**Visit note: tracked carrier for the regional water boards**

The water boards buy jointly by tender. They want a bare skid-steer robot chassis on two rubber tracks, to carry cameras, sensors or a small arm along embankments and through culverts, where they no longer want to send people. They fit their own motors, battery and controller. The framework contract is for 150 a year.

What they need:

- Payload of 100 kg on a flat top of at least 600 × 300 mm. Motors, battery and controller count towards it.
- At most 1,000 mm long, 700 wide and 400 high, for the van rack and the culvert hatches. At most 70 kg bare, for the van's hoist.
- At least 50 mm of ground clearance.
- 3 km/h on the flat, a 30° bank fully laden, and turning on the spot. If the power fails on a bank, it must not run away.
- Their two motors are in store already: 48 V brushless, 4.8 N m at 3,000 rpm, 100 mm square and up to 200 mm long, with an IEC 60072 FF115 face (95 mm register, four screws on 115 mm) and a 19 × 40 mm shaft. They and a battery of 250 × 200 × 150 mm must sit inside the chassis, under the payload.
- Outdoor work from -10 to 45 °C, in rain, mud and grit.
- Tender rules: wearing parts must be open to more than one supplier, or be makeable from a drawing. The boards' depots must be able to tension and change a track with hand tools, with the payload left on.

Our maker is a small steel fabrication and machine shop. It will not have moulds or dies made for this number, and two people put each chassis together.

---

**What the bank and the turn ask of each track**

I start with 55 kg for the bare chassis and allow 60, so it weighs up to 160 kg laden. On a 30° bank that pulls back with 160 × 9.81 × 0.5 = 785 N. I want a stock track, 100 mm wide with 40 mm pitch, and a 20-tooth sprocket, which moves 800 mm of track a turn and so works at 127 mm radius. The bank then takes 785 × 0.127 / 2 = 50 N m at each sprocket, or about 55 with rolling resistance.

Turning on the spot drags the tracks sideways. With two Ø250 end wheels, 49 pitches put the axes 580 mm apart and make the machine 870 long. On soft ground, at a friction of 0.8, the turn takes 0.8 × 1,570 × 0.58 / 4 = 182 N m, or 46 N m at each sprocket with the tracks 500 mm apart. Using up the permitted length with 55 pitches would raise that to 56, so I stay with 49. I also set both end wheels 3 mm higher than the road wheels. On hard ground only the middle 168 mm bears, and the turn is much easier. The price is a slight rocking.

For strength I put one side's laden weight, doubled for a drop, on a single wheel: about 1,550 N.

**A drive that fits between the tracks and stays put**

The motors are 200 mm long and the side plates stand 360 apart, so two motors with planetary gearboxes cannot lie across the frame end to end. Staggered they would fit, but planetary gears turn back easily, so even at rest only a brake on each side would hold the machine on a bank. A worm gearbox turns the corner, lets the motor lie lengthwise and resists being driven back. Its lead angle is atan(2/20) = 5.7°, which is near self-locking at rest but not on the move.

A ratio of 50 gives 60 rpm and 2.9 km/h, which is too slow. 40 gives 75 rpm and 3.6 km/h. I take the common NMRV050 with the motors' FF115 face. It is small for this motor: it bears about 60 N m for good, while 4.8 N m through 40:1 at some 68 % efficiency gives 130. I chose it for its size and weight, but it stays open: the boards must agree that their controller caps the current at 130 N m and falls back to 60 after a few seconds, and the gearbox's maker must confirm both figures at 3,000 rpm. Otherwise it takes a larger gearbox. Everything downstream is sized for 130.

That is 1,020 N of track pull. With 1,200 N in the tight run and 200 in the slack one, the sprocket pulls 1.4 kN at 51 mm outside the middle of its bearing. The Ø25 shaft of C45 sees 47 MPa in bending there and 42 in torsion. A UCFC205 flange bearing takes the pull into the side plate through its Ø70 spigot, so its four M10 bolts do not have to. A screw and washer at each end of the shaft clamp gearbox hub, sleeve, bearing ring and sprocket hub into one stack. The gearbox must follow that stack sideways, so its feet stand on slots and are screwed down last.

**Wheels for mud and grit**

Sprocket, idlers and road wheels are black HDPE, turned from stock, with the sprocket's teeth and the ring recesses milled. It neither rusts nor takes up water as nylon does, and it needs no mould. With the full pull at one tooth's tip, the tooth sees about 10 MPa. Whether warm HDPE bears that for long is still to be worked out; if not, the sprocket needs a stronger plastic. Polyethylene creeps under screws, so six steel bushes carry the preload from the screw heads to the steel hub.

The free wheels are spools. Their two 17 mm discs run beside the track's lugs and guide it. Each turns on two sealed 6004 bearings, which are stocked everywhere. The seats are 0.2 to 0.3 mm tight and open by about 0.18 at 45 °C, so when new they are only just tight on the hottest day. Creep, and sun on the black wheels, can take the rest. Before release they need a firmer hold, such as a steel housing bolted through the wheel.

An outer plate beyond the tracks would support both ends of each axle and still pass 700 mm, but it would have to come off for every track change. I use stub axles. At 1,550 N a road wheel's axle carries 99 N m at the side plate, so it gets a Ø44 flange and a nut at 160 N m. The axles are tempered 42CrMo4, because that nut puts about 50 kN into the thread. There is no suspension. At walking pace I let the rubber and the frame take the knocks, and the payload will feel them.

**Frame and track tension**

Two laser-cut side plates of 6 mm S355 each hold the four wheel axes of one side, with bearing seats bored and axle holes reamed in one jig. A bolted frame would spare the coating shop a large piece, but its joints could work loose under the overhung wheels. I weld it. Two cross members, 50 × 30 with 4 mm wall, take the wheels' moment and are welded all round. I estimate 165 MPa at the weld's toe, still to be tested, and its fatigue life has to be calculated. Bearers between them carry the battery. Posts lift a 700 × 360 top of 30 × 30 × 2 tube to 330 mm, 37 above the tracks, so a payload may overhang them. With 1,000 N in the middle of one long rail it sees 150 N m over 1,650 mm³ at its vent hole, or about 90 MPa.

In reverse, both runs pull on the idler, with 2,400 N in all. A screw pushing on the axle would bend it or let it tilt. Instead the axle stands in a 70 mm steel block that slides between side plate and a slotted bracket, and an M8 screw draws the block forward. There are 25 mm from slack to taut, and 10 more for a stretched track. The nut then locks the axle.

**Putting it together, and getting a track off**

The frame is jigged with a bar through both bearing bores, welded, tapped for the flange bearings and powder-coated, with every clamped seat masked. Gearboxes go in with shaft and sleeve fitted, then bearing, sprocket and foot screws. The tensioners and axles follow. The three free wheels are laid in the loose track, and all slide on sideways together, so the lugs enter the sprocket from its open side. A track comes off the same way: ease the tensioner, undo three wheel nuts and pull. That is more to lift than a track alone.

No cables or hoses are fitted. The motors lie between the gearboxes and the battery, and their leads stay inside the side plates.

**Against the brief**

- Size: met, at 870 long (883 with the idlers fully forward), 624 over the axle ends and 330 high.
- Mass: met on paper. The pieces add up to just under 60 kg, against my first 55.
- Payload and top: the top's size is met, at 700 × 360, and its rails hold 100 kg by calculation, at 90 MPa, or 180 doubled for a drop, against the steel's 235. The cross members' welds are to be tested. The top is an open frame and its tubes have no mounting holes, so mounts are clamped. The boards have yet to say if that will do; if not, it needs a deck plate.
- Ground clearance: met, with 60 under the side plates.
- Speed: met, 3.6 km/h at 3,000 rpm.
- 30° bank: to be tested. 55 N m against a lasting 60 is a thin margin. The climb also needs a friction of at least 0.58, and how high the payload's weight may lie before the machine tips must be worked out.
- Turning on the spot: 46 N m against 60, before rolling resistance; to be tested on soft ground.
- Not running away: missed if the power fails on the move. There is no brake, and at some 68 % efficiency a turning worm can be driven back. At rest it should hold, but vibration may let it creep. Before release, each worm must get a brake that closes when the power fails and stops and holds the laden machine on the 30° bank; its weight eats into the bank's thin margin. Still to be worked out are its torque, which must not overload the gearbox as it stops the machine, and its place: the worm's far end is capped, so the gearbox would need a second shaft end there. The model still lacks these brakes.
- Motors and battery: met. A 200 mm motor ends at 338 mm from the drive end, and the bearers run from 350 to 650. Both reach at most 248 mm up, below the rails at 300.
- Heat, cold and mud: not yet met, as the model still lacks the firmer hold for the wheel bearings. With that it is to be tested, above all the bearing seats and the sprocket's teeth at 45 °C.
- Supply: met for bearings and fasteners, and for wheels by drawing. A second source is still to be confirmed for the track, and for the gearbox with its unusual pairing of FF115 face and 19 mm bore.
- Track work with hand tools and the payload left on: to be tested. The layout allows it, but the chassis must be propped up for a track change, and the idlers' inner nuts are reached from the front end, beside the battery.
- No moulds or dies: met. Assembly by two people is to be tried on the first unit, and the shop's hours for 150 a year reckoned from it.

design.py (build123d, millimetres) builds the pieces and their assembly, and ends with product, the parts list, where each made piece names the folder of its shop programs. Its other words: bodies: what moves as one, the first standing still; joins: how the copies of a body hold; joints: a tree, each at 0 in the pose drawn; stops: copies that meet at the end of a range; couples: gears, screws, belts and cables; rolls: how it runs on the floor; order: each copy with the way it comes from, and how far; show: about six seconds of the product at work; along: threaded on before the wire is fixed; carries: the load of its use; yearly: how many are made in a year; spec: the ratings, loads, sizes and flows of such a product; tools: tool points with their payload; tolerances: datums, sizes and fits that matter, by piece. Part 1 of 2:

FILE: design.py
"""Rubber-track robot chassis, bare version: welded frame, two worm gearboxes, eight wheels and two tracks.

x runs from the drive end toward the idlers, +y is the left side, z is up from the floor.
"""

from math import atan2, cos, degrees, hypot, pi, radians, sin, tan

from build123d import *


# Welded frame
FRAME_L, FRAME_W, FRAME_H = 700, 360, 330
RAIL, RAIL_WALL = 30, 2  # square tube of the top frame
TUBE_W, TUBE_H = 50, 30  # posts, cross members and bearers
TUBE_WALL = 2.5
TUBE_R = 3
CROSS_WALL, CROSS_R = 4, 6  # the cross members take the road wheels' overhung moment
WELD_LAND = 6  # of side plate under a cross member, so that its fillet runs all round
VENT_D = 5  # under each tube that the welds close
POST_L = 100
PLATE_T = 6
PLATE_BOTTOM, PLATE_TOP = 60, 234
HEEL_Z, HEEL_END = 80, 200  # the plate's lower edge rises under the gearboxes
PLATE_CORNER_R = 2
DECK_L = 120  # the gearbox plate
TAB_L, TAB_PLAY = 60, 0.2  # its tabs seat in a notch under each bearing's bore
CROSS_X = (325, FRAME_L - TUBE_W / 2)
BEARER_Y = 90
LONG_RAIL_L = FRAME_L - 2 * RAIL
BEARER_L = CROSS_X[1] - CROSS_X[0] - TUBE_W
PLATE_Y = FRAME_W / 2 + PLATE_T  # outer face of a side plate
# No paint lies in a clamped joint: the seats of axles, washers, flange bearings and gearboxes, and the tensioner's slideway, are masked

# Track, 100 x 40 x 49
TRACK_W, PITCH, LINKS = 100, 40, 49
TRACK_Y = 250
BAND_T = 5
CLEAT_H, CLEAT_BASE, CLEAT_TOP = 15, 24, 12
BAR_H = 9  # a cleat's unbroken foot, under its blocks
BLOCKS, BLOCK_TOP, BLOCK_BASE = 4, 14, 20
LUG_H, LUG_BASE, LUG_TOP = 17, 26, 12
LUG_W, LUG_TOP_W = 43, 36
RIB_W, RIB_H, RIB_PITCH = 2, 0.8, 4  # three fine ribs outside and three grooves inside, at each pitch

# Wheels and where they stand
TEETH = 20  # 800 mm of track a turn: 3 km/h with the worm at 2,500 rpm
IDLER_D = 250
ROAD_D = 136
SPROCKET_X, AXIS_Z = 58, 148
WHEELBASE = (LINKS - TEETH) * PITCH / 2
IDLER_X = SPROCKET_X + WHEELBASE
ROAD_X = (262, 430)
ROAD_Z = CLEAT_H + BAND_T + ROAD_D / 2
WHEEL_W, DISC_T = 80, 17
RIM_R, WAIST_R = 3, 5
ROAD_WAIST_D = 76
IDLER_WAIST_D = 200
IDLER_RECESS = (108, 186)  # inner and outer diameter
RECESS_DEPTH, RECESS_R, RECESS_EDGE = 8, 4, 1.5

# Wheel bearings 6004-2RS C3
WHEEL_BEARING = (20, 42, 12)  # bore, outside, width
BEARING_SUNK = 1
SEAT_D, SEAT_BAND = WHEEL_BEARING[1] - 0.2, [-0.1, 0]  # press fit of 0.2 to 0.3 in polyethylene, which opens by 0.18 at 45 C
SEAT_PLAY = 0.3  # behind each outer ring: the spacer sets the bearings, also in a warm wheel
SEAT_DEPTH = WHEEL_BEARING[2] + BEARING_SUNK + SEAT_PLAY
SEAT_RELIEF_D, SEAT_RELIEF = 36, 2
WHEEL_BORE = 27  # runs clear of the spacer, and keeps it near the axis until the axle is in
SPACER_D, SPACER_BORE = 25, 21
SPACER_MOUTH = 0.3  # lead-in by which the journal lifts the loose spacer
SPACER_L = WHEEL_W - 2 * (BEARING_SUNK + WHEEL_BEARING[2])
LEAD_IN = 0.5

# Stub axles; z = 0 is the face that bears on the side plate
AXLE_HOLE = 20
JOURNAL_D, SPIGOT_D = 19.98, 19.95  # slide into the bearings and the plate
ROAD_FLANGE_D, AXLE_FLANGE_T = 44, 6  # spreads the wheel's moment into the plate
IDLER_FLANGE_D = 54  # bridges the slot, and stays down under both runs' pull in reverse
COLLAR_D, COLLAR_L = 32, 20
FLATS, FLATS_FROM = 27, 7  # for a spanner
SHOULDER_D = 26  # touches the inner ring only
AXLE_THREAD, AXLE_PITCH = 16, 1.5  # the inner nuts are tightened to 160 N m, the wheels' nuts to 60
RELIEF_D, RELIEF_L, RELIEF_R = 13.7, 4, 1.5  # rounded thread relief
THREAD_CHAMFER = 1.5
CENTRE_D = 4  # 60 degree centre for the tailstock
CENTRE_DEPTH = CENTRE_D / 2 / tan(radians(30))
SHIM = (20, 28, 2)  # DIN 988 support washer
HEAVY_WASHER = (17, 40, 6)
SHOULDER_Z = TRACK_Y - WHEEL_W / 2 + BEARING_SUNK - PLATE_Y
SHIM_Z = SHOULDER_Z + WHEEL_W - 2 * BEARING_SUNK
JOURNAL_END = SHIM_Z + SHIM[2] / 2
AXLE_END = JOURNAL_END + 22
ROAD_SPIGOT, ROAD_TAIL = PLATE_T - 1, 32

# Track tensioner
BRACKET_L, BRACKET_H, BRACKET_T = 100, 45, 25
BRACKET_X = FRAME_L - BRACKET_L / 2
SLOT_W, SLOT_TRAVEL, SLOT_X = 20.4, 64, 648
PLATE_SLOT_W = 21.5  # the bracket guides; the plate's slot clears the axle however the weld pulls
BLOCK_L, BLOCK_H, BLOCK_T = 70, 28, 16  # slide block of key steel, which keeps the axle square while its nut is eased
POCKET_H, POCKET_DEPTH = BLOCK_H + 0.4, BLOCK_T + 0.3  # its slideway between bracket and side plate, open to the rear
POCKET_L, POCKET_R = 92, 6.5
TENSION_THREAD, TENSION_PITCH, TENSION_HOLE, TENSION_L = 8, 1.25, 9, 100
TENSION_Z = -PLATE_T - POCKET_DEPTH / 2  # along the idler axle
IDLER_SPIGOT = PLATE_T + BRACKET_T - 1
IDLER_TAIL = IDLER_SPIGOT + 30
TENSION_RANGE = [SLOT_X - SLOT_TRAVEL / 2 - IDLER_X, 3]  # from the slot's end to a taut track; 10 mm more are left for a stretched one
CLAMP_TURNS = (IDLER_TAIL - PLATE_T - BRACKET_T - HEAVY_WASHER[2]) / AXLE_PITCH  # until the nut is off

# Sprocket; z = 0 is the track's middle
SPROCKET_D, SPROCKET_FACE = IDLER_D - 0.5, 28
SPROCKET_BACK = -WHEEL_W / 2  # a plain guide disc on the inner side, in line with the free wheels' discs
TOOTH_W = SPROCKET_FACE - SPROCKET_BACK - DISC_T
ROOT_D, ROOT_GAP, ROOT_R = 208, 17, 6.5
TOOTH_TIP = 7
SPROCKET_RECESS = (120, 174)
SPROCKET_DEPTH, BOSS_SUNK = 10, 3
DISH_DEPTH = 22  # for the hub's flange
SPROCKET_BORE, PILOT_D, PILOT_DEPTH = 33, 45, 35
SPROCKET_SCREWS, SPROCKET_PCD, SPROCKET_THREAD, SPROCKET_PITCH = 6, 75, 8, 1.25  # tightened to 22 N m
BUSH_D, BUSH_BORE, BUSH_EDGE = 14, 9, 0.3  # steel bushes take the screws' preload and drive the plastic
BUSH_L = SPROCKET_FACE - BOSS_SUNK - SPROCKET_BACK - DISH_DEPTH
BUSH_HOLE = BUSH_D - 0.1
LARGE_WASHER = (8.4, 24, 2)  # ISO 7093

# Flange bearing UCFC205, between side plate and sprocket
FLANGE_D, FLANGE_T, FLANGE_PCD, FLANGE_HOLE = 115, 7, 90, 12
FLANGE_SPIGOT, FLANGE_BODY_D, FLANGE_BODY_H = 70, 68, 21
INSERT_D, INSERT_L, INSERT_END = 34, 34, 30
FLANGE_PLAY = 0.04  # its h8 spigot sits in a bored hole, and takes the track's pull into the side plate
FLANGE_THREAD, FLANGE_PITCH = 10, 1.5  # tapped in the side plate after welding

# Worm gearbox NMRV050, sealed with its oil for life; its origin is the middle of the output hub
GEAR_Y = 95
GEAR_CENTRES, GEAR_RATIO, GEAR_MODULE = 50, 40, 2
CASE_L, CASE_W, CASE_FOOT, CASE_TOP = 120, 85, 60, 84
CASE_RIM, CORE_W, WEB_T = 7, 52, 4
FIN_T, FIN_PITCH = 2.5, 9
DRUM_D, BARREL_D, WHEEL_ROOM_D, WORM_ROOM_D = 102, 63, 90, 34
FOOT_HOLES, FOOT_HOLE = (80, 70), 8.5  # the NMRV050's foot pattern, M8
DECK_SLOT_W, DECK_SLOT_TRAVEL = 8.3, 3  # narrow slots keep the gearbox square, and let it follow its shaft sideways
BACK_HOLES_Z = (-40, 64)
SIDE_BOSS_D, SIDE_FACE, SIDE_REGISTER, SIDE_PCD = 76, 43.5, 70, 85
OUTPUT_L, OUTPUT_BORE = 92, 25
COVER_D, COVER_Y, COVER_T, COVER_SPIGOT, COVER_PCD, COVER_SCREWS = 105, 31, 5, 86, 96, 6
MOTOR_FACE, MOTOR_FLANGE, MOTOR_FLANGE_T = 80, 100, 10
MOTOR_REGISTER, REGISTER_DEPTH, MOTOR_PCD = 95, 3.5, 115  # for an IEC 60072 FF115 flange: a 100 mm square brushless motor, shaft 19 x 40
MOTOR_THREAD, MOTOR_PITCH = 8, 1.25  # tapped, so that the screws go in from the motor's side
BELL_PCD, BELL_BORE = 64, 74
INPUT_BORE, INPUT_END, INPUT_DEPTH = 19, 76, 42
OUTPUT_BEARING, OUTPUT_BEARING_Y = (40, 68, 15), 20  # 6008
INPUT_BEARING, INPUT_BEARING_X = (30, 55, 13), 45  # 6006
REAR_BEARING, REAR_BEARING_X = (20, 47, 14), -50  # 6204
OUTPUT_SEAL, OUTPUT_SEAL_Y = (40, 62, 8), 37
INPUT_SEAL, INPUT_SEAL_X = (30, 47, 7), 63
LIP_GRIP, SEAL_GRIP = 0.9, 0.15  # a free seal's lip is smaller than its shaft, its rim larger than its bore
WORM_PLAY = 0.15  # behind each of the worm's outer rings
WORM_CLIP = (41, 49.5, 1.75)  # DIN 472, 47 mm
WORM_L, WORM_WHEEL_W, WORM_WHEEL_BORE = 38, 16, 64
CAP_T, CAP_BARE_D = 7, 34
PLUG_D, PLUG_T = 40, 2
OIL_PLUG_X, OIL_BOSS_D, OIL_PLUG_D, OIL_THREAD = 22, 18, 14, 10
DECK_TOP = AXIS_Z - CASE_FOOT

# Drive shaft and hub, placed by their distance from the middle plane
# An end screw at each end of the shaft clamps the gearbox's hub, the sleeve, the bearing's ring and the sprocket's hub together
SHAFT_D = OUTPUT_BORE - 0.02
SHAFT_Y = GEAR_Y - OUTPUT_L / 2
SLEEVE_D, SLEEVE_BORE, SLEEVE_Y = 32, 26, GEAR_Y + OUTPUT_L / 2
SLEEVE_L = PLATE_Y + INSERT_END - INSERT_L - SLEEVE_Y
HUB_D, HUB_T, HUB_L, HUB_NOSE_D, HUB_BOSS_D = 100, 10, 50, 45, PILOT_D - 0.1
HUB_Y = PLATE_Y + INSERT_END
WEB_Y = TRACK_Y + SPROCKET_BACK + DISH_DEPTH  # where the sprocket lies on the hub's flange
HUB_SEAT = WEB_Y - HUB_Y
SHAFT_L = HUB_Y + HUB_L - 1 - SHAFT_Y  # short of the hub's end, so that the outer washer bears on the hub
KEY_W, KEY_H, KEY_SEAT, KEYWAY_TO = 8, 7, 4, 15.8  # DIN 6885; keyseats P9, keyway JS9
GEAR_KEY_L, HUB_KEY_L = 70, 45  # the hub's key is square-ended, and bears over all its length
GEAR_KEY_Z, HUB_KEY_Z = GEAR_Y - SHAFT_Y, SHAFT_L - HUB_KEY_L / 2  # their middles, along the shaft
KEYSEATS = ((GEAR_KEY_Z, GEAR_KEY_L), (HUB_KEY_Z, HUB_KEY_L + KEY_W))  # middle and length; the hub's runs out at the shaft's end
END_THREAD, END_PITCH, END_THREAD_L, END_DRILL, END_DRILL_L, END_SCREW_L = 8, 1.25, 22, 6.8, 28, 25
END_WASHER_D, END_WASHER_T, END_HOLE, END_SINK_D = 32, 6, 9, 17.92  # countersink of ISO 10642 M8

# Standard fasteners by thread size
CAP_HEAD = {5: (8.5, 4), 8: (13, 6)}  # ISO 4762: head, key
LOCK_NUT = {8: (13, 6.8, 9.2), 16: (24, 14.8, 19.6)}
WASHER = {8: (8.4, 16, 1.6), 16: (17, 30, 3)}  # ISO 7089

ON_FLOOR = (Align.CENTER, Align.CENTER, Align.MIN)
HANGING = (Align.CENTER, Align.CENTER, Align.MAX)


def half_section(points):
    """The half section of a round piece from corners (radius, z) or (radius, z, fillet)."""
    with BuildSketch(Plane.XZ) as section:
        with BuildLine():
            Polyline(*[p[:2] for p in points], close=True)
        make_face()
        for r, z, size in (p for p in points if len(p) == 3):
            fillet(section.vertices().sort_by_distance((r, z, 0))[0], size)
    return section.sketch


def across(y):
    """A sketch plane square to y, looking outward from the middle."""
    return Plane((0, y, 0), x_dir=(1, 0, 0), z_dir=(0, 1 if y > 0 else -1, 0))


def on_worm(x):
    """A sketch plane square to the worm's axis."""
    return Plane((x, 0, GEAR_CENTRES), x_dir=(0, 1, 0), z_dir=(1, 0, 0))


# ---------------------------------------------------------------- frame


def tube(width, height, wall, length, vented, corner=TUBE_R):
    with BuildPart() as piece:
        with BuildSketch(Plane.YZ):
            RectangleRounded(width, height, corner)
            RectangleRounded(width - 2 * wall, height - 2 * wall, corner - wall, mode=Mode.SUBTRACT)
        extrude(amount=length / 2, both=True)
        if vented:
            Cylinder(VENT_D / 2, height, align=HANGING, mode=Mode.SUBTRACT)
    return piece.part


def make_long_rail():
    return tube(RAIL, RAIL, RAIL_WALL, LONG_RAIL_L, vented=True)


def make_end_rail():
    return tube(RAIL, RAIL, RAIL_WALL, FRAME_W, vented=False)


def make_post():
    return tube(TUBE_W, TUBE_H, TUBE_WALL, POST_L, vented=False)


def make_cross_member():
    return tube(TUBE_W, TUBE_H, CROSS_WALL, FRAME_W, vented=True, corner=CROSS_R)


def make_bearer():
    return tube(TUBE_W, TUBE_H, TUBE_WALL, BEARER_L, vented=True)


def make_side_plate():
    with BuildPart() as plate:
        with BuildSketch() as outline:
            Polygon((0, HEEL_Z), (DECK_L, HEEL_Z), (HEEL_END, PLATE_BOTTOM), (FRAME_L, PLATE_BOTTOM), (FRAME_L, PLATE_TOP), (0, PLATE_TOP), align=None)
            ends = outline.vertices().group_by(Axis.X)
            fillet(ends[0] + ends[-1], PLATE_CORNER_R)
            with Locations((SLOT_X, AXIS_Z)):
                SlotCenterToCenter(SLOT_TRAVEL, PLATE_SLOT_W, mode=Mode.SUBTRACT)
            with Locations((SPROCKET_X, DECK_TOP)):
                Rectangle(TAB_L + TAB_PLAY, DECK_TOP - HEEL_Z, align=(Align.CENTER, Align.MAX), mode=Mode.SUBTRACT)
        extrude(amount=PLATE_T)
        with Locations((SPROCKET_X, AXIS_Z)):
            Hole(FLANGE_SPIGOT / 2)
            with PolarLocations(FLANGE_PCD / 2, 4):
                Hole(FLANGE_THREAD / 2)
        with Locations(*[(x, ROAD_Z) for x in ROAD_X]):
            Hole(AXLE_HOLE / 2)
    return plate.part


def make_gearbox_plate():
    with BuildPart() as plate:
        with BuildSketch():
            Rectangle(DECK_L, FRAME_W, align=(Align.MIN, Align.CENTER))
            with Locations((SPROCKET_X, 0)):
                Rectangle(TAB_L, 2 * PLATE_Y)
            with Locations((SPROCKET_X, -GEAR_Y), (SPROCKET_X, GEAR_Y)), GridLocations(*FOOT_HOLES, 2, 2):
                SlotCenterToCenter(DECK_SLOT_TRAVEL, DECK_SLOT_W, rotation=90, mode=Mode.SUBTRACT)
        extrude(amount=PLATE_T)
    return plate.part


def make_tension_bracket():
    """Its face at z = 0 lies on the side plate."""
    with BuildPart() as bracket:
        with BuildSketch():
            Rectangle(BRACKET_L, BRACKET_H)
            with Locations((SLOT_X - BRACKET_X, 0)):
                SlotCenterToCenter(SLOT_TRAVEL, SLOT_W, mode=Mode.SUBTRACT)
        extrude(amount=-BRACKET_T)
        with BuildSketch() as pocket:
            with Locations((-BRACKET_L / 2, 0)):
                Rectangle(POCKET_L, POCKET_H, align=(Align.MIN, Align.CENTER))
            fillet(pocket.vertices().group_by(Axis.X)[-1], POCKET_R)
        extrude(amount=-POCKET_DEPTH, mode=Mode.SUBTRACT)
        with Locations(Plane.YZ * Pos(0, -POCKET_DEPTH / 2)):
            Hole(TENSION_HOLE / 2)
    return bracket.part


def make_slide_block():
    """The idler axle stands in its bore; the tension screw pulls in its front half and clears the rear one."""
    with BuildPart() as block:
        Box(BLOCK_L, BLOCK_H, BLOCK_T)
        with Locations((0, 0, BLOCK_T / 2)):
            CounterSinkHole(AXLE_HOLE / 2, AXLE_HOLE / 2 + LEAD_IN, counter_sink_angle=90)
        for face, diameter in ((Plane.YZ, TENSION_THREAD), (Plane.ZY, TENSION_HOLE)):
            with Locations(face.offset(BLOCK_L / 2)):
                Hole(diameter / 2, BLOCK_L / 2)
    return block.part


# ---------------------------------------------------------------- wheels and axles


def wheel_bore():
    """Corners of a free wheel's bore, from the middle to the outer face."""
    face, seat = WHEEL_W / 2, WHEEL_W / 2 - SEAT_DEPTH
    return [(WHEEL_BORE / 2, seat - SEAT_RELIEF), (SEAT_RELIEF_D / 2, seat - SEAT_RELIEF), (SEAT_RELIEF_D / 2, seat), (SEAT_D / 2, seat), (SEAT_D / 2, face - BEARING_SUNK), (WHEEL_BEARING[1] / 2 + LEAD_IN, face)]


def spool_section(diameter, waist):
    """Two discs that run on the track's lanes, with room for its lugs between them."""
    face, cheek = WHEEL_W / 2, WHEEL_W / 2 - DISC_T
    half = [*wheel_bore(), (diameter / 2, face, RIM_R), (diameter / 2, cheek, RIM_R), (waist / 2, cheek, WAIST_R)]
    return half_section(half + [(p[0], -p[1], *p[2:]) for p in reversed(half)])


def recess_section(diameters, face, depth, boss_sunk=0):
    """The ring-shaped recess in a wheel's face at z = face, with both edges broken."""
    inner, outer = (d / 2 for d in diameters)
    up = 1 if face > 0 else -1
    floor, boss, edge = face - up * depth, face - up * boss_sunk, up * RECESS_EDGE
    return half_section([(inner - RECESS_EDGE, boss), (inner, boss - edge), (inner, floor, RECESS_R), (outer, floor, RECESS_R), (outer, face - edge), (outer + RECESS_EDGE, face), (outer + RECESS_EDGE, face + edge), (inner - RECESS_EDGE, face + edge)])


def make_road_wheel():
    with BuildPart() as wheel:
        revolve(spool_section(ROAD_D, ROAD_WAIST_D), Axis.Z)
    return wheel.part


def make_idler():
    with BuildPart() as wheel:
        revolve(spool_section(IDLER_D, IDLER_WAIST_D), Axis.Z)
        for face in (WHEEL_W / 2, -WHEEL_W / 2):
            revolve(recess_section(IDLER_RECESS, face, RECESS_DEPTH), Axis.Z, mode=Mode.SUBTRACT)
    return wheel.part


def tooth_gap():
    """Corners of the sprocket's gap on +x, for y > 0: at the root and at the tooth's tip."""
    tip = pi / TEETH - TOOTH_TIP / SPROCKET_D
    return (ROOT_D / 2, ROOT_GAP / 2), (SPROCKET_D / 2 * cos(tip), SPROCKET_D / 2 * sin(tip))


def make_sprocket():
    face, back = SPROCKET_FACE, SPROCKET_BACK
    floor, boss = back + DISH_DEPTH, face - BOSS_SUNK
    (root_x, root_y), (tip_x, tip_y) = tooth_gap()
    with BuildSketch() as gap:
        Polygon((root_x, -root_y), (tip_x, -tip_y), (SPROCKET_D / 2 + 1, -tip_y), (SPROCKET_D / 2 + 1, tip_y), (tip_x, tip_y), (root_x, root_y), align=None)
        fillet(gap.vertices().group_by(Axis.X)[0], ROOT_R)
    with BuildPart() as sprocket:
        rim = SPROCKET_RECESS[1] / 2
        revolve(half_section([
            (PILOT_D / 2 + LEAD_IN, floor), (rim, floor, RECESS_R), (rim, back + RECESS_EDGE), (rim + RECESS_EDGE, back),
            (SPROCKET_D / 2, back, RIM_R), (SPROCKET_D / 2, face), (rim, face), (rim, boss), (SPROCKET_BORE / 2, boss),
            (SPROCKET_BORE / 2, floor + PILOT_DEPTH), (PILOT_D / 2, floor + PILOT_DEPTH), (PILOT_D / 2, floor + LEAD_IN)]), Axis.Z)
        revolve(recess_section(SPROCKET_RECESS, face, SPROCKET_DEPTH, BOSS_SUNK), Axis.Z, mode=Mode.SUBTRACT)
        with BuildSketch(Plane.XY.offset(face)):
            with PolarLocations(0, TEETH):
                add(gap.sketch)
        extrude(amount=-TOOTH_W, mode=Mode.SUBTRACT)
        with PolarLocations(SPROCKET_PCD / 2, SPROCKET_SCREWS, start_angle=180 / SPROCKET_SCREWS):
            Hole(BUSH_HOLE / 2)
    return sprocket.part


def make_sprocket_bush():
    with BuildPart() as bush:
        Cylinder(BUSH_D / 2, BUSH_L, align=ON_FLOOR)
        chamfer(bush.edges().filter_by(GeomType.CIRCLE), BUSH_EDGE)
        Hole(BUSH_BORE / 2)
    return bush.part


def axle_end(step_d, step, tip):
    """Corners of an axle's threaded end, from the step before the relief to the tip (both as distances from z = 0)."""
    thread, relief, start = AXLE_THREAD / 2, RELIEF_D / 2, step + RELIEF_L
    return [(step_d / 2, step - LEAD_IN), (step_d / 2 - LEAD_IN, step), (relief, step, RELIEF_R), (relief, start - thread + relief, RELIEF_R), (thread, start), (thread, tip - THREAD_CHAMFER), (thread - THREAD_CHAMFER, tip)]


def axle_outer(flange_d):
    """Corners of the wheel's side of an axle, from the flange to the tip."""
    flange = [(flange_d / 2, AXLE_FLANGE_T - LEAD_IN), (flange_d / 2 - LEAD_IN, AXLE_FLANGE_T), (COLLAR_D / 2, AXLE_FLANGE_T)]
    return [*flange, (COLLAR_D / 2, COLLAR_L - LEAD_IN), (COLLAR_D / 2 - LEAD_IN, COLLAR_L), (SHOULDER_D / 2, COLLAR_L), (SHOULDER_D / 2, SHOULDER_Z), (JOURNAL_D / 2, SHOULDER_Z), *axle_end(JOURNAL_D, JOURNAL_END, AXLE_END)]


def axle_inner(flange_d, spigot, tail):
    """Corners of the plate's side of an axle, from the flange to the tip, as distances from z = 0."""
    return [(flange_d / 2, -LEAD_IN), (flange_d / 2 - LEAD_IN, 0), (SPIGOT_D / 2, 0), *axle_end(SPIGOT_D, spigot, tail)]


def axle(flange_d, spigot, tail):
    with BuildPart() as piece:
        inner = [(r, -z, *blend) for r, z, *blend in reversed(axle_inner(flange_d, spigot, tail))]
        revolve(half_section([(0, -tail), *inner, *axle_outer(flange_d), (CENTRE_D / 2, AXLE_END), (0, AXLE_END - CENTRE_DEPTH)]), Axis.Z)
        with BuildSketch(Plane.XY.offset(FLATS_FROM)):
            Rectangle(2 * COLLAR_D, 2 * COLLAR_D)
            Rectangle(FLATS, 2 * COLLAR_D, mode=Mode.SUBTRACT)
        extrude(amount=COLLAR_L - FLATS_FROM, mode=Mode.SUBTRACT)
    return piece.part


def make_road_axle():
    return axle(ROAD_FLANGE_D, ROAD_SPIGOT, ROAD_TAIL)


def make_idler_axle():
    with BuildPart() as piece:
        add(axle(IDLER_FLANGE_D, IDLER_SPIGOT, IDLER_TAIL))
        with Locations(Plane.YZ * Pos(0, TENSION_Z)):
            Hole(TENSION_HOLE / 2)  # the tension screw passes clear
    return piece.part


def ring(bore, outside, width):
    with BuildPart() as piece:
        with BuildSketch():
            Circle(outside / 2)
            Circle(bore / 2, mode=Mode.SUBTRACT)
        extrude(amount=width)
    return piece.part


def make_bearing_spacer():
    with BuildPart() as spacer:
        add(ring(SPACER_BORE, SPACER_D, SPACER_L))
        chamfer(spacer.edges().filter_by(GeomType.CIRCLE).group_by(SortBy.RADIUS)[0], SPACER_MOUTH)
    return spacer.part


# ---------------------------------------------------------------- drive shaft


def make_drive_shaft():
    with BuildPart() as shaft:
        Cylinder(SHAFT_D / 2, SHAFT_L, align=ON_FLOOR)
        chamfer(shaft.edges().filter_by(GeomType.CIRCLE), 2 * LEAD_IN)
        with BuildSketch(Plane.YZ.offset(OUTPUT_BORE / 2 - KEY_SEAT)):
            for middle, length in KEYSEATS:
                with Locations((0, middle)):
                    SlotOverall(length, KEY_W, rotation=90)
        extrude(amount=KEY_SEAT, mode=Mode.SUBTRACT)
        with Locations(Plane.YX, Plane.XY.offset(SHAFT_L)):
            CounterSinkHole(END_THREAD / 2, END_THREAD / 2 + 1, END_THREAD_L, counter_sink_angle=60)  # M8, with a centre
            Hole(END_DRILL / 2, END_DRILL_L)
    return shaft.part


def make_shaft_sleeve():
    return ring(SLEEVE_BORE, SLEEVE_D, SLEEVE_L)


def make_sprocket_hub():
    """Its nose at z = 0 bears on the flange bearing's inner ring."""
    bore, nose, boss, rim, back = OUTPUT_BORE / 2, HUB_NOSE_D / 2, HUB_BOSS_D / 2, HUB_D / 2, HUB_SEAT - HUB_T
    with BuildPart() as hub:
        revolve(half_section([
            (bore + LEAD_IN, 0), (nose - LEAD_IN, 0), (nose, LEAD_IN), (nose, back),
            (rim - LEAD_IN, back), (rim, back + LEAD_IN), (rim, HUB_SEAT - LEAD_IN), (rim - LEAD_IN, HUB_SEAT), (boss, HUB_SEAT),
            (boss, HUB_L - 2 * LEAD_IN), (boss - 2 * LEAD_IN, HUB_L), (bore + LEAD_IN, HUB_L), (bore, HUB_L - LEAD_IN), (bore, LEAD_IN)]), Axis.Z)
        with BuildSketch():
            Rectangle(KEYWAY_TO, KEY_W, align=(Align.MIN, Align.CENTER))
        extrude(amount=HUB_L, mode=Mode.SUBTRACT)
        with PolarLocations(SPROCKET_PCD / 2, SPROCKET_SCREWS, start_angle=180 / SPROCKET_SCREWS):
            Hole(SPROCKET_THREAD / 2)
    return hub.part


def make_end_washer():
    with BuildPart() as washer:
        Cylinder(END_WASHER_D / 2, END_WASHER_T, align=HANGING)
        chamfer(washer.edges().sort_by(Axis.Z)[-1], 2 * LEAD_IN)
        CounterSinkHole(END_HOLE / 2, END_SINK_D / 2, counter_sink_angle=90)
    return washer.part


# ---------------------------------------------------------------- bought: track


def track_loop(lift):
    """The track's inner face, or a line lifted off it, as edges that start above the sprocket and run toward the idler."""
    wheels = [(0, 0, IDLER_D / 2), (WHEELBASE, 0, IDLER_D / 2), *[(x - SPROCKET_X, ROAD_Z - AXIS_Z, ROAD_D / 2) for x in reversed(ROAD_X)]]
    normals = []
    for (x0, y0, r0), (x1, y1, r1) in zip(wheels, wheels[1:] + wheels[:1]):
        span = hypot(x1 - x0, y1 - y0)
        normals.append(atan2(y1 - y0, x1 - x0) + atan2(((span**2 - (r0 - r1) ** 2) ** 0.5), r0 - r1))
    on = lambda wheel, angle: Vector(wheel[0] + (wheel[2] + lift) * cos(angle), wheel[1] + (wheel[2] + lift) * sin(angle))
    edges = []
    for k, arrive in enumerate(normals):
        wheel, leave = wheels[(k + 1) % 4], normals[(k + 1) % 4]
        wrap = (arrive - leave) % (2 * pi)
        edges.append(Edge.make_line(on(wheels[k], arrive), on(wheel, arrive)))
        edges.append(Edge.make_three_point_arc(on(wheel, arrive), on(wheel, arrive - wrap / 2), on(wheel, leave)))
    return edges


def track_places(shifts):
    """Places on the track's inner face, x along it and y outward, shifted along the cord line from each cleat."""
    cord = track_loop(TEETH * PITCH / (2 * pi) - IDLER_D / 2)
    pitch, places = sum(edge.length for edge in cord) / LINKS, []
    for run in ((k * pitch + shift) % (LINKS * pitch) for k in range(LINKS) for shift in shifts):
        for edge, inner in zip(cord, track_loop(0)):
            if run <= edge.length:
                way = inner % (run / edge.length)
                places.append(Location(inner @ (run / edge.length), degrees(atan2(way.Y, way.X))))
                break
            run -= edge.length
    return places


def make_track():
    top, bar = BAND_T + CLEAT_H, BAND_T + BAR_H
    with BuildPart() as cleat:
        with BuildSketch():
            Polygon((-CLEAT_BASE / 2, BAND_T - 2), (CLEAT_BASE / 2, BAND_T - 2), (CLEAT_BASE / 2, BAND_T - 1), (CLEAT_TOP / 2, top), (-CLEAT_TOP / 2, top), (-CLEAT_BASE / 2, BAND_T - 1), align=None)
        extrude(amount=TRACK_W / 2, both=True)
        with BuildSketch(Plane.ZY):
            Rectangle(TRACK_W, bar, align=(Align.CENTER, Align.MIN))
            with Locations((0, bar)), GridLocations(TRACK_W / BLOCKS, 0, BLOCKS, 1):
                Polygon((-BLOCK_BASE / 2, 0), (BLOCK_BASE / 2, 0), (BLOCK_TOP / 2, top - bar), (-BLOCK_TOP / 2, top - bar), align=None)
        extrude(amount=CLEAT_BASE, both=True, mode=Mode.INTERSECT)
    with BuildPart() as lug:
        with BuildSketch(Plane.XZ.offset(-1)):
            Rectangle(LUG_BASE, LUG_W)
        with BuildSketch(Plane.XZ.offset(LUG_H)):
            Rectangle(LUG_TOP, LUG_TOP_W)
        loft(ruled=True)
    with BuildPart() as track:
        with BuildSketch(Plane.XY.offset(-TRACK_W / 2)):
            make_face(track_loop(BAND_T))
            make_face(track_loop(0), mode=Mode.SUBTRACT)
            with Locations(*track_places([PITCH / 2 + k * RIB_PITCH for k in (-1, 0, 1)])):
                with Locations((0, BAND_T)):
                    Rectangle(RIB_W, 2 * RIB_H)
                Rectangle(RIB_W, 2 * RIB_H, mode=Mode.SUBTRACT)
        extrude(amount=TRACK_W)
        with Locations(*track_places([0])):
            add([cleat.part, lug.part])
    return track.part


# ---------------------------------------------------------------- bought: worm gearbox


def side_boss(side, foot):
    """The output boss of one side, from y = foot outward: register and tapped lugs."""
    with BuildPart() as boss:
        with BuildSketch(across(side * foot)):
            Circle(SIDE_BOSS_D / 2)
            with PolarLocations(SIDE_PCD / 2 - 4, 4, start_angle=45):
                SlotCenterToCenter(8, 14)
        extrude(amount=SIDE_FACE - foot)
        with BuildSketch(across(side * SIDE_FACE)):
            Circle(SIDE_REGISTER / 2)
        extrude(amount=OUTPUT_L / 2 - SIDE_FACE)
        with Locations(across(side * SIDE_FACE)), PolarLocations(SIDE_PCD / 2, 4, start_angle=45):
            Hole(4, 10)
    return boss.part


def output_seats(side):
    """The room in one side for the output bearing and its seal."""
    with BuildPart() as room:
        with Locations(across(side * OUTPUT_BEARING_Y)):
            Cylinder(OUTPUT_BEARING[1] / 2, OUTPUT_BEARING[2], align=ON_FLOOR)
            Cylinder(OUTPUT_SEAL[1] / 2, OUTPUT_L / 2, align=ON_FLOOR)
    return room.part


def make_gearbox_housing():
    height, middle, end, core = CASE_FOOT + CASE_TOP, (CASE_TOP - CASE_FOOT) / 2, CASE_L / 2, CORE_W / 2
    with BuildPart() as case:
        # block, with a pocket in each side
        with BuildSketch(Plane.XZ.offset(-CASE_W / 2)), Locations((0, middle)):
            RectangleRounded(CASE_L, height, 3)
        extrude(amount=CASE_W)
        with BuildSketch(Plane.XZ.offset(core), Plane.XZ.offset(-CASE_W / 2)), Locations((0, middle)):
            RectangleRounded(CASE_L - 2 * CASE_RIM, height - 2 * CASE_RIM, 4)
        extrude(amount=CASE_W / 2 - core, mode=Mode.SUBTRACT)
        # cooling fins round the wheel's drum
        with BuildSketch(Plane.XZ.offset(WEB_T - core)):
            Polygon((-end, -CASE_FOOT), (end, -CASE_FOOT), (end, 0), (3 - end, 0), (3 - end, 20), (-end, 24), align=None)
            Circle(DRUM_D / 2, mode=Mode.SUBTRACT)
        extrude(amount=2 * (core - WEB_T), mode=Mode.SUBTRACT)
        with BuildSketch(*[Plane.XZ.offset((n - 1.5) * FIN_PITCH - FIN_T / 2) for n in range(4)]):
            Polygon((3 - end, 0), (3 - end, -36), (-36, 3 - CASE_FOOT), (36, 3 - CASE_FOOT), (end - 3, -36), (end - 3, 0), align=None)
        extrude(amount=FIN_T)
        # grooves along the top, and the recess for the name plate
        with BuildSketch(Plane.XY.offset(CASE_TOP)):
            with Locations((4, 0)), GridLocations(0, 9, 1, 6):
                SlotOverall(92, 5)
            with Locations((-51, 0)):
                RectangleRounded(9, 46, 2)
        extrude(amount=-3, mode=Mode.SUBTRACT)
        with Locations((OIL_PLUG_X, 0, CASE_TOP)):
            Cylinder(OIL_BOSS_D / 2, CASE_RIM, align=HANGING)
        # worm barrel, output boss and its ribs
        with Locations(on_worm(0)):
            Cylinder(BARREL_D / 2, CASE_L - 8)
        add(side_boss(1, core))
        with BuildSketch(Plane.XZ.offset(-core)):
            for way in (-1, 1):
                with Locations((way * 41, 58)):
                    Rectangle(52, 4, rotation=way * 60)
                with Locations((way * 46, 0)):
                    Rectangle(20, 4)
        extrude(amount=-13)
        with BuildSketch(across(-core)):
            Circle(COVER_D / 2 + 1.5)
        extrude(amount=COVER_Y - core)
        with BuildSketch(across(-COVER_Y)):
            Circle(COVER_D / 2 + 0.25)
        extrude(amount=COVER_T, mode=Mode.SUBTRACT)
        # oil room and seats
        with Locations(Plane.XZ):
            Cylinder(WHEEL_ROOM_D / 2, 2 * OUTPUT_BEARING_Y, mode=Mode.SUBTRACT)
            Cylinder(COVER_SPIGOT / 2, COVER_Y, align=ON_FLOOR, mode=Mode.SUBTRACT)
        add(output_seats(1), mode=Mode.SUBTRACT)
        with Locations(on_worm(0)):
            Cylinder(WORM_ROOM_D / 2, CASE_L, mode=Mode.SUBTRACT)
        with Locations(on_worm(INPUT_BEARING_X)):
            Cylinder(INPUT_BEARING[1] / 2, end, align=ON_FLOOR, mode=Mode.SUBTRACT)
        with Locations(on_worm(REAR_BEARING_X + REAR_BEARING[2])):
            Cylinder(REAR_BEARING[1] / 2, end, align=HANGING, mode=Mode.SUBTRACT)
        with Locations(on_worm(REAR_BEARING_X - WORM_PLAY)):
            Cylinder(WORM_CLIP[1] / 2, WORM_CLIP[2] + 0.1, align=HANGING, mode=Mode.SUBTRACT)
        with Locations((OIL_PLUG_X, 0, CASE_TOP)):
            Hole(OIL_THREAD / 2, CASE_TOP - GEAR_CENTRES)
        # fixing holes in feet, top and back; screws of cover and flange
        for z in (CASE_TOP, CASE_RIM - CASE_FOOT):
            with BuildSketch(Plane.XY.offset(z)), GridLocations(*FOOT_HOLES, 2, 2):
                Circle(FOOT_HOLE / 2)
            extrude(amount=-CASE_RIM, mode=Mode.SUBTRACT)
        with BuildSketch(Plane.YZ.offset(-end)), Locations(*[(way * FOOT_HOLES[1] / 2, z) for way in (-1, 1) for z in BACK_HOLES_Z]):
            Circle(FOOT_HOLE / 2)
        extrude(amount=CASE_RIM, mode=Mode.SUBTRACT)
        with Locations(across(-COVER_Y)), PolarLocations(COVER_PCD / 2, COVER_SCREWS):
            Hole(2.5, 9)
        with Locations(on_worm(end)), PolarLocations(BELL_PCD / 2, 4, start_angle=45):
            Hole(2.5, 9)
    return case.part


def make_gearbox_cover():
    with BuildPart() as cover:
        with Locations(across(-OUTPUT_BEARING_Y)):
            Cylinder(COVER_SPIGOT / 2, COVER_Y - OUTPUT_BEARING_Y, align=ON_FLOOR)
        with Locations(across(-COVER_Y)):
            Cylinder(COVER_D / 2, COVER_T, align=ON_FLOOR)
        add(side_boss(-1, COVER_Y + 1))
        add(output_seats(-1), mode=Mode.SUBTRACT)
        with Locations(across(-COVER_Y)), PolarLocations(COVER_PCD / 2, COVER_SCREWS):
            Hole(2.75)
    return cover.part


def make_gearbox_flange():
    end, back = CASE_L / 2, MOTOR_FACE - MOTOR_FLANGE_T
    with BuildPart() as flange:
        with BuildSketch(on_worm(end)):
            Circle(36)
        with BuildSketch(on_worm(back)):
            Circle(42)
        loft(ruled=True)
        with BuildSketch(on_worm(back)):
            RectangleRounded(MOTOR_FLANGE, MOTOR_FLANGE, 7)
            with PolarLocations(MOTOR_PCD / 2, 4, start_angle=45):
                Circle(MOTOR_THREAD / 2, mode=Mode.SUBTRACT)
        extrude(amount=MOTOR_FLANGE_T)
        with Locations(on_worm(end)):
            Cylinder(INPUT_BEARING[1] / 2, end - INPUT_BEARING_X - INPUT_BEARING[2] - WORM_PLAY, align=HANGING)
        with Locations(on_worm(MOTOR_FACE)):
            CounterBoreHole(BELL_BORE / 2, MOTOR_REGISTER / 2, REGISTER_DEPTH, MOTOR_FLANGE_T)
            Hole(INPUT_SEAL[1] / 2)
            with PolarLocations(BELL_PCD / 2, 4, start_angle=45):
                Hole(2.75)
    return flange.part


def make_gearbox_hub():
    with BuildPart() as hub:
        Cylinder(OUTPUT_BEARING[0] / 2, OUTPUT_L)
        Cylinder(OUTPUT_BEARING[0] / 2 + 4, 2 * OUTPUT_BEARING_Y)
        Cylinder(WORM_WHEEL_BORE / 2, WORM_WHEEL_W)
        with BuildSketch():
            Circle(OUTPUT_BORE / 2)
            Rectangle(KEYWAY_TO, KEY_W, align=(Align.MIN, Align.CENTER))
        extrude(amount=OUTPUT_L / 2, both=True, mode=Mode.SUBTRACT)
    return hub.part


def make_worm_wheel():
    r, m = GEAR_RATIO * GEAR_MODULE / 2, GEAR_MODULE
    twist = degrees(WORM_WHEEL_W / 2 * (m / 2) / (GEAR_CENTRES - r) / r)
    flank = [(r - 1.25 * m, 1.95), (r, 1.3), (r + m, 0.45)]  # radius, half thickness
    corners = [Vector(radius, way * half).rotate(Axis.Z, (k + 0.5) * 360 / GEAR_RATIO) for k in range(GEAR_RATIO) for way in (-1, 1) for radius, half in flank[::-way]]
    with BuildPart() as wheel:
        for way in (-1, 1):
            with BuildSketch(Plane.XY.offset(way * WORM_WHEEL_W / 2)):
                Polygon(*corners, rotation=way * twist, align=None)
        loft(ruled=True)
        Hole(WORM_WHEEL_BORE / 2)
    return wheel.part


def make_worm():
    r, m = GEAR_CENTRES - GEAR_RATIO * GEAR_MODULE / 2, GEAR_MODULE
    root, lead, rear = r - 1.25 * m, pi * m, REAR_BEARING_X + REAR_BEARING[2]
    with BuildPart() as worm:
        revolve(half_section([
            (0, REAR_BEARING_X), (REAR_BEARING[0] / 2, REAR_BEARING_X), (REAR_BEARING[0] / 2, rear), (13, rear), (13, rear + 4), (root - 0.2, rear + 10),
            (root - 0.2, -WORM_L / 2), (r + m, -WORM_L / 2), (r + m, WORM_L / 2), (root - 0.2, WORM_L / 2), (root - 0.2, 24),
            (INPUT_BEARING[0] / 2, 32), (INPUT_BEARING[0] / 2, INPUT_BEARING_X - 4), (16.5, INPUT_BEARING_X - 4), (16.5, INPUT_BEARING_X),
            (INPUT_BEARING[0] / 2, INPUT_BEARING_X), (INPUT_BEARING[0] / 2, INPUT_END), (0, INPUT_END)]), Axis.Z)
        with BuildSketch(Plane.XY.offset(INPUT_END)):
            Circle(INPUT_BORE / 2)
            Rectangle(INPUT_BORE / 2 + 2.8, 6, align=(Align.MIN, Align.CENTER))
        extrude(amount=-INPUT_DEPTH, mode=Mode.SUBTRACT)
        gap = [(radius, way * (lead / 4 + (radius - r) * tan(radians(20)))) for radius, way in ((root, -1), (r + 1.25 * m, -1), (r + 1.25 * m, 1), (root, 1))]
        turn = sweep(half_section(gap), Helix(lead, lead, r, mode=Mode.PRIVATE), is_frenet=True, mode=Mode.PRIVATE)
        for k in range(-4, 4):
            with Locations((0, 0, k * lead)):
                add(turn, mode=Mode.SUBTRACT)
    return worm.part


def lip_seal(bore, outside, width):
    with BuildPart() as seal:
        r, big = bore / 2, outside / 2 + SEAL_GRIP
        revolve(half_section([(big, 0), (big, width), (r + 4, width), (r + 3, width - 1), (r, width - 1), (r, 3.5), (r - LIP_GRIP, 2.4), (r - LIP_GRIP, 1.8), (r, 1), (r + 2, 1), (r + 2, width - 2.5), (big - 2, width - 2.5), (big - 2, 0)]), Axis.Z)
    return seal.part


def make_end_cap():
    """The steel cup that closes the worm's far end."""
    r = REAR_BEARING[1] / 2 - 1
    with BuildPart() as cap:
        revolve(half_section([(r, 0), (r, CAP_T - 1), (0, CAP_T - 1), (0, CAP_T - 2), (r - 1, CAP_T - 2), (r - 1, 0)]), Axis.Z)
    return cap.part


def make_end_cap_seal():
    r = REAR_BEARING[1] / 2
    with BuildPart() as seal:
        revolve(half_section([(r, 0), (r, CAP_T), (CAP_BARE_D / 2, CAP_T), (CAP_BARE_D / 2, CAP_T - 1), (r - 1, CAP_T - 1), (r - 1, 0)]), Axis.Z)
    return seal.part


def make_oil_plug():
    with BuildPart() as plug:
        Cylinder(OIL_PLUG_D / 2, 3, align=ON_FLOOR)
        chamfer(plug.edges().sort_by(Axis.Z)[-1], LEAD_IN)
        Cylinder(OIL_THREAD / 2, 8, align=HANGING)
        with BuildSketch(Plane.XY.offset(3)):
            RegularPolygon(2.5, 6, major_radius=False)
        extrude(amount=-5, mode=Mode.SUBTRACT)
    return plug.part


def make_input_plug():
    stem = INPUT_BORE / 2 + 0.04  # tight in the worm's bore
    with BuildPart() as plug:
        revolve(half_section([(0, PLUG_T), (PLUG_D / 2, PLUG_T, 1), (PLUG_D / 2, 0), (stem, 0), (stem, -11), (stem - 1, -12), (stem - 1.5, -12), (stem - 1.5, 0), (0, 0)]), Axis.Z)
    return plug.part


# ---------------------------------------------------------------- bought: bearings and fasteners


def inner_ring(bore, outside, width):
    return ring(bore, bore + 0.32 * (outside - bore), width)


def outer_ring(bore, outside, width):
    """With its two seals, which lie a little under the faces."""
    lip, land, r = bore / 2 + 0.16 * (outside - bore) + 0.3, outside / 2 - 0.11 * (outside - bore), outside / 2
    with BuildPart() as piece:
        revolve(half_section([(lip, 0.5), (land, 0.5), (land, 0), (r - 0.3, 0), (r, 0.3), (r, width - 0.3), (r - 0.3, width), (land, width), (land, width - 0.5), (lip, width - 0.5)]), Axis.Z)
    return piece.part


def make_flange_bearing():
    with BuildPart() as housing:
        spigot, body, bore = (FLANGE_SPIGOT - FLANGE_PLAY) / 2, FLANGE_BODY_D / 2, INSERT_D / 2 + 0.3
        revolve(half_section([
            (26, -PLATE_T), (spigot - 2 * LEAD_IN, -PLATE_T), (spigot, 2 * LEAD_IN - PLATE_T), (spigot, 0), (FLANGE_D / 2, 0), (FLANGE_D / 2, FLANGE_T, 1.5),
            (body, FLANGE_T), (body - 2, FLANGE_BODY_H, 2), (26, FLANGE_BODY_H), (26, 18), (bore, 18), (bore, 2), (26, 2)]), Axis.Z)
        with PolarLocations(FLANGE_PCD / 2, 4):
            Hole(FLANGE_HOLE / 2)
    return housing.part


def make_flange_bearing_ring():
    with BuildPart() as insert:
        with Locations((0, 0, INSERT_END - INSERT_L)):
            add(ring(OUTPUT_BORE, INSERT_D, INSERT_L))
        for angle in (-60, 60):
            with BuildSketch(Plane.YZ.rotated((0, 0, angle)).offset(INSERT_D / 2)), Locations((0, INSERT_END - 5)):
                RegularPolygon(1.5, 6, major_radius=False)
            extrude(amount=-2.5, mode=Mode.SUBTRACT)
    return insert.part


def make_gearbox_key():
    with BuildPart() as key:
        with BuildSketch(Plane.YZ):
            SlotOverall(GEAR_KEY_L, KEY_W, rotation=90)
        extrude(amount=KEY_H)
    return key.part


def make_hub_key():
    with BuildPart() as key:
        Box(KEY_H, KEY_W, HUB_KEY_L, align=(Align.MIN, Align.CENTER, Align.CENTER))
    return key.part


def shank(d, length):
    with BuildPart() as piece:
        Cylinder(d / 2, length, align=HANGING)
        chamfer(piece.edges().sort_by(Axis.Z)[0], 0.6)
    return piece.part


def hexagon(flats, height):
    corner, edge = flats / 2 / cos(pi / 6) + 0.01, 0.062 * flats
    with BuildPart() as piece:
        with BuildSketch():
            RegularPolygon(flats / 2, 6, major_radius=False)
        extrude(amount=height)
        revolve(half_section([(0, 0), (flats / 2 - 0.01, 0), (corner, edge), (corner, height - edge), (flats / 2 - 0.01, height), (0, height)]), Axis.Z, mode=Mode.INTERSECT)
    return piece.part


def cap_screw(d, length):
    head, socket = CAP_HEAD[d]
    with BuildPart() as screw:
        Cylinder(head / 2, d, align=ON_FLOOR)
        chamfer(screw.edges().sort_by(Axis.Z)[-1], d / 10)
        add(shank(d, length))
        with BuildSketch(Plane.XY.offset(d)):
            RegularPolygon(socket / 2, 6, major_radius=False)
        extrude(amount=-0.55 * d, mode=Mode.SUBTRACT)
    return screw.part


def make_bearing_bolt():
    with BuildPart() as bolt:
        add([hexagon(16, 6.4), shank(FLANGE_THREAD, 25)])
    return bolt.part


def make_end_screw():
    with BuildPart() as screw:
        add(shank(END_THREAD, END_SCREW_L))
        Cone(END_THREAD / 2, END_SINK_D / 2, (END_SINK_D - END_THREAD) / 2, align=HANGING)
        with BuildSketch():
            RegularPolygon(2.5, 6, major_radius=False)
        extrude(amount=-3, mode=Mode.SUBTRACT)
    return screw.part


def lock_nut(d):
    flats, hex_h, height = LOCK_NUT[d]
    with BuildPart() as nut:
        add(hexagon(flats, hex_h))
        Cylinder(0.47 * flats, height, align=ON_FLOOR)
        fillet(nut.edges().sort_by(Axis.Z)[-1], 0.07 * flats)
        Hole(d / 2)
    return nut.part


# ---------------------------------------------------------------- places

SIDES = (-1, 1)  # right, left
FREE_WHEELS = [(side, x, z) for side in SIDES for x, z in ((ROAD_X[0], ROAD_Z), (ROAD_X[1], ROAD_Z), (IDLER_X, AXIS_Z))]
ROAD_WHEELS = [wheel for wheel in FREE_WHEELS if wheel[2] == ROAD_Z]
IDLERS = [wheel for wheel in FREE_WHEELS if wheel[2] == AXIS_Z]
DRIVES = [(side, SPROCKET_X, AXIS_Z) for side in SIDES]
FLIP = Rot(180, 0, 0)


def outward(axis, y):
    """On a cross axis (side, x, z), y from the middle plane, with +z pointing out of the chassis."""
    side, x, z = axis
    return Pos(x, side * y, z) * Rot(-90 * side, 0, 0)


def inward(axis, y):
    return outward(axis, y) * FLIP


def circle_of(diameter, count, start=0):
    return PolarLocations(diameter / 2, count, start_angle=start).locations

GEARBOXES = [Pos(SPROCKET_X, side * GEAR_Y, AXIS_Z) for side in SIDES]
FOOT_PLACES = [box * foot * Pos(0, 0, -CASE_FOOT) for box in GEARBOXES for foot in GridLocations(*FOOT_HOLES, 2, 2).locations]
BEARING_BOLTS = circle_of(FLANGE_PCD, 4)
SPROCKET_BOLTS = circle_of(SPROCKET_PCD, SPROCKET_SCREWS, 180 / SPROCKET_SCREWS)
BEARING_YS = (TRACK_Y - SPACER_L / 2 - WHEEL_BEARING[2], TRACK_Y + SPACER_L / 2)
SHAFT_ENDS = [at for axis in DRIVES for at in (inward(axis, SHAFT_Y - END_WASHER_T), outward(axis, HUB_Y + HUB_L + END_WASHER_T))]
TENSION_PLACES = [Pos(FRAME_L, side * (PLATE_Y + TENSION_Z), AXIS_Z) * Rot(0, 90, 0) for side in SIDES]

if __name__ == "__main__":
    long_rail, end_rail, post, cross_member, bearer = make_long_rail(), make_end_rail(), make_post(), make_cross_member(), make_bearer()
    side_plate, gearbox_plate, bracket, block = make_side_plate(), make_gearbox_plate(), make_tension_bracket(), make_slide_block()
    sprocket, idler, road_wheel, track = make_sprocket(), make_idler(), make_road_wheel(), make_track()
    road_axle, idler_axle, spacer, sleeve = make_road_axle(), make_idler_axle(), make_bearing_spacer(), make_shaft_sleeve()
    shaft, hub, end_washer, end_screw, bush = make_drive_shaft(), make_sprocket_hub(), make_end_washer(), make_end_screw(), make_sprocket_bush()
    housing, cover, flange, gearbox_hub = make_gearbox_housing(), make_gearbox_cover(), make_gearbox_flange(), make_gearbox_hub()
    worm, worm_wheel, end_cap, cap_seal, plug, oil_plug = make_worm(), make_worm_wheel(), make_end_cap(), make_end_cap_seal(), make_input_plug(), make_oil_plug()
    output_seal, input_seal, case_screw, flange_screw, worm_clip = lip_seal(*OUTPUT_SEAL), lip_seal(*INPUT_SEAL), cap_screw(5, 12), cap_screw(5, 16), ring(*WORM_CLIP)
    inner, outer = ({size: build(*size) for size in (WHEEL_BEARING, OUTPUT_BEARING, INPUT_BEARING, REAR_BEARING)} for build in (inner_ring, outer_ring))
    flange_bearing, flange_ring, bearing_bolt = make_flange_bearing(), make_flange_bearing_ring(), make_bearing_bolt()
    nut, washer = {d: lock_nut(d) for d in LOCK_NUT}, {d: ring(*WASHER[d]) for d in WASHER}
    foot_screw, sprocket_screw, tension_screw = cap_screw(8, 25), cap_screw(SPROCKET_THREAD, 55), cap_screw(TENSION_THREAD, TENSION_L)
    gear_key, hub_key, shim, heavy_washer, large_washer = make_gearbox_key(), make_hub_key(), ring(*SHIM), ring(*HEAVY_WASHER), ring(*LARGE_WASHER)
    rail_z, rail_y, low_z, key_x = FRAME_H - RAIL / 2, (FRAME_W - RAIL) / 2, PLATE_BOTTOM + WELD_LAND + TUBE_H / 2, OUTPUT_BORE / 2 - KEY_SEAT

    assembly = Compound(children=[
        *[Pos(0, y, 0) * Rot(90, 0, 0) * side_plate for y in (-FRAME_W / 2, PLATE_Y)],  # Side plate
        Pos(0, 0, DECK_TOP - PLATE_T) * gearbox_plate,  # Gearbox plate-1
        *[Pos(x, 0, low_z) * Rot(0, 0, 90) * cross_member for x in CROSS_X],  # Cross member
        *[Pos(sum(CROSS_X) / 2, side * BEARER_Y, low_z) * bearer for side in SIDES],  # Bearer
        *[Pos(x, side * rail_y, FRAME_H - RAIL - POST_L / 2) * Rot(0, 90, 0) * Rot(90, 0, 0) * post for side in SIDES for x in (TUBE_W / 2, FRAME_L - TUBE_W / 2)],  # Post
        *[Pos(FRAME_L / 2, side * rail_y, rail_z) * long_rail for side in SIDES],  # Long rail
        *[Pos(x, 0, rail_z) * Rot(0, 0, 90) * end_rail for x in (RAIL / 2, FRAME_L - RAIL / 2)],  # End rail
        *[outward((side, BRACKET_X, AXIS_Z), FRAME_W / 2) * bracket for side in SIDES],  # Tension bracket

        *[box * housing for box in GEARBOXES],  # Gearbox housing
        *[box * cover for box in GEARBOXES],  # Gearbox cover
        *[box * flange for box in GEARBOXES],  # Gearbox flange
        *[box * across(-COVER_Y - COVER_T).location * at * case_screw for box in GEARBOXES for at in circle_of(COVER_PCD, COVER_SCREWS)],  # Gearbox cover screw
        *[box * on_worm(MOTOR_FACE - MOTOR_FLANGE_T).location * at * flange_screw for box in GEARBOXES for at in circle_of(BELL_PCD, 4, 45)],  # Gearbox flange screw
        *[box * on_worm(CAP_T - CASE_L / 2).location * FLIP * end_cap for box in GEARBOXES],  # Gearbox end cap
        *[box * on_worm(CAP_T - CASE_L / 2).location * FLIP * cap_seal for box in GEARBOXES],  # End cap seal
        *[box * Pos(OIL_PLUG_X, 0, CASE_TOP) * oil_plug for box in GEARBOXES],  # Oil plug
        *[box * on_worm(INPUT_SEAL_X).location * input_seal for box in GEARBOXES],  # Input seal
        *[box * across(way * OUTPUT_SEAL_Y).location * output_seal for box in GEARBOXES for way in SIDES],  # Output seal
        *[box * Rot(-90, 0, 0) * gearbox_hub for box in GEARBOXES],  # Gearbox hub
        *[box * Rot(-90, 0, 0) * worm_wheel for box in GEARBOXES],  # Worm wheel
        *[box * on_worm(0).location * Rot(0, 0, 90) * worm for box in GEARBOXES],  # Worm
        *[box * on_worm(REAR_BEARING_X - WORM_PLAY).location * FLIP * worm_clip for box in GEARBOXES],  # Worm retaining ring
        *[box * across(way * OUTPUT_BEARING_Y).location * outer[OUTPUT_BEARING] for box in GEARBOXES for way in SIDES],  # Output bearing outer ring
        *[box * across(way * OUTPUT_BEARING_Y).location * inner[OUTPUT_BEARING] for box in GEARBOXES for way in SIDES],  # Output bearing inner ring
        *[box * on_worm(INPUT_BEARING_X).location * outer[INPUT_BEARING] for box in GEARBOXES],  # Input bearing outer ring
        *[box * on_worm(INPUT_BEARING_X).location * inner[INPUT_BEARING] for box in GEARBOXES],  # Input bearing inner ring
        *[box * on_worm(REAR_BEARING_X).location * outer[REAR_BEARING] for box in GEARBOXES],  # Rear bearing outer ring
        *[box * on_worm(REAR_BEARING_X).location * inner[REAR_BEARING] for box in GEARBOXES],  # Rear bearing inner ring
        *[box * on_worm(INPUT_END).location * plug for box in GEARBOXES],  # Input plug
        *[at * Pos(0, 0, -PLATE_T) * FLIP * foot_screw for at in FOOT_PLACES],  # Foot screw
        *[at * Pos(0, 0, CASE_RIM) * nut[8] for at in FOOT_PLACES],  # Foot nut

        *[outward(axis, PLATE_Y) * flange_bearing for axis in DRIVES],  # Flange bearing
        *[outward(axis, PLATE_Y) * flange_ring for axis in DRIVES],  # Flange bearing inner ring
        *[outward(axis, PLATE_Y + FLANGE_T) * at * bearing_bolt for axis in DRIVES for at in BEARING_BOLTS],  # Bearing bolt with thread lock
        *[outward(axis, SHAFT_Y) * shaft for axis in DRIVES],  # Drive shaft
        *[outward(axis, SLEEVE_Y) * sleeve for axis in DRIVES],  # Shaft sleeve
        *[outward(axis, SHAFT_Y + GEAR_KEY_Z) * Pos(key_x, 0, 0) * gear_key for axis in DRIVES],  # Gearbox key
        *[outward(axis, SHAFT_Y + HUB_KEY_Z) * Pos(key_x, 0, 0) * hub_key for axis in DRIVES],  # Hub key
        *[at * end_washer for at in SHAFT_ENDS],  # End washer
        *[at * end_screw for at in SHAFT_ENDS],  # End screw with thread lock
        *[outward(axis, HUB_Y) * hub for axis in DRIVES],  # Sprocket hub
        *[outward(axis, TRACK_Y) * sprocket for axis in DRIVES],  # Sprocket
        *[outward(axis, WEB_Y) * at * bush for axis in DRIVES for at in SPROCKET_BOLTS],  # Sprocket bush
        *[outward(axis, WEB_Y + BUSH_L) * at * large_washer for axis in DRIVES for at in SPROCKET_BOLTS],  # Sprocket washer
        *[outward(axis, WEB_Y + BUSH_L + LARGE_WASHER[2]) * at * sprocket_screw for axis in DRIVES for at in SPROCKET_BOLTS],  # Sprocket screw with thread lock

        *[outward(axis, PLATE_Y) * road_axle for axis in ROAD_WHEELS],  # Road wheel axle
        *[inward(axis, FRAME_W / 2) * washer[16] for axis in ROAD_WHEELS],  # Axle washer
        *[inward(axis, FRAME_W / 2 - WASHER[16][2]) * nut[16] for axis in ROAD_WHEELS],  # Axle nut
        *[outward(axis, TRACK_Y) * road_wheel for axis in ROAD_WHEELS],  # Road wheel
        *[outward(axis, PLATE_Y) * idler_axle for axis in IDLERS],  # Idler axle
        *[outward(axis, PLATE_Y + TENSION_Z) * block for axis in IDLERS],  # Slide block
        *[inward(axis, FRAME_W / 2 - BRACKET_T) * heavy_washer for axis in IDLERS],  # Clamp washer
        *[inward(axis, FRAME_W / 2 - BRACKET_T - HEAVY_WASHER[2]) * nut[16] for axis in IDLERS],  # Clamp nut
        *[outward(axis, TRACK_Y) * idler for axis in IDLERS],  # Idler
        *[at * washer[TENSION_THREAD] for at in TENSION_PLACES],  # Tension washer
        *[at * Pos(0, 0, WASHER[TENSION_THREAD][2]) * tension_screw for at in TENSION_PLACES],  # Tension screw
        *[outward(axis, y) * outer[WHEEL_BEARING] for axis in FREE_WHEELS for y in BEARING_YS],  # Wheel bearing outer ring
        *[outward(axis, y) * inner[WHEEL_BEARING] for axis in FREE_WHEELS for y in BEARING_YS],  # Wheel bearing inner ring
        *[outward(axis, TRACK_Y - SPACER_L / 2) * spacer for axis in FREE_WHEELS],  # Bearing spacer
        *[outward(axis, PLATE_Y + SHIM_Z) * shim for axis in FREE_WHEELS],  # Wheel washer
        *[outward(axis, PLATE_Y + SHIM_Z + SHIM[2]) * nut[16] for axis in FREE_WHEELS],  # Wheel nut
        *[Pos(SPROCKET_X, side * TRACK_Y, AXIS_Z) * Rot(90, 0, 0) * track for side in SIDES],  # Track
    ])


# ---------------------------------------------------------------- product

OLIVE, BLACK_PE = "#5d6e4f paint", "#1c1c1e plastic"
ZINC, BLACK_ZINC, BLACK_STEEL = "zinc steel", "blackened steel, zinc flake", "blackened steel"
GEARBOX = "NMRV050 worm gearbox 40:1, input 19, output 25"
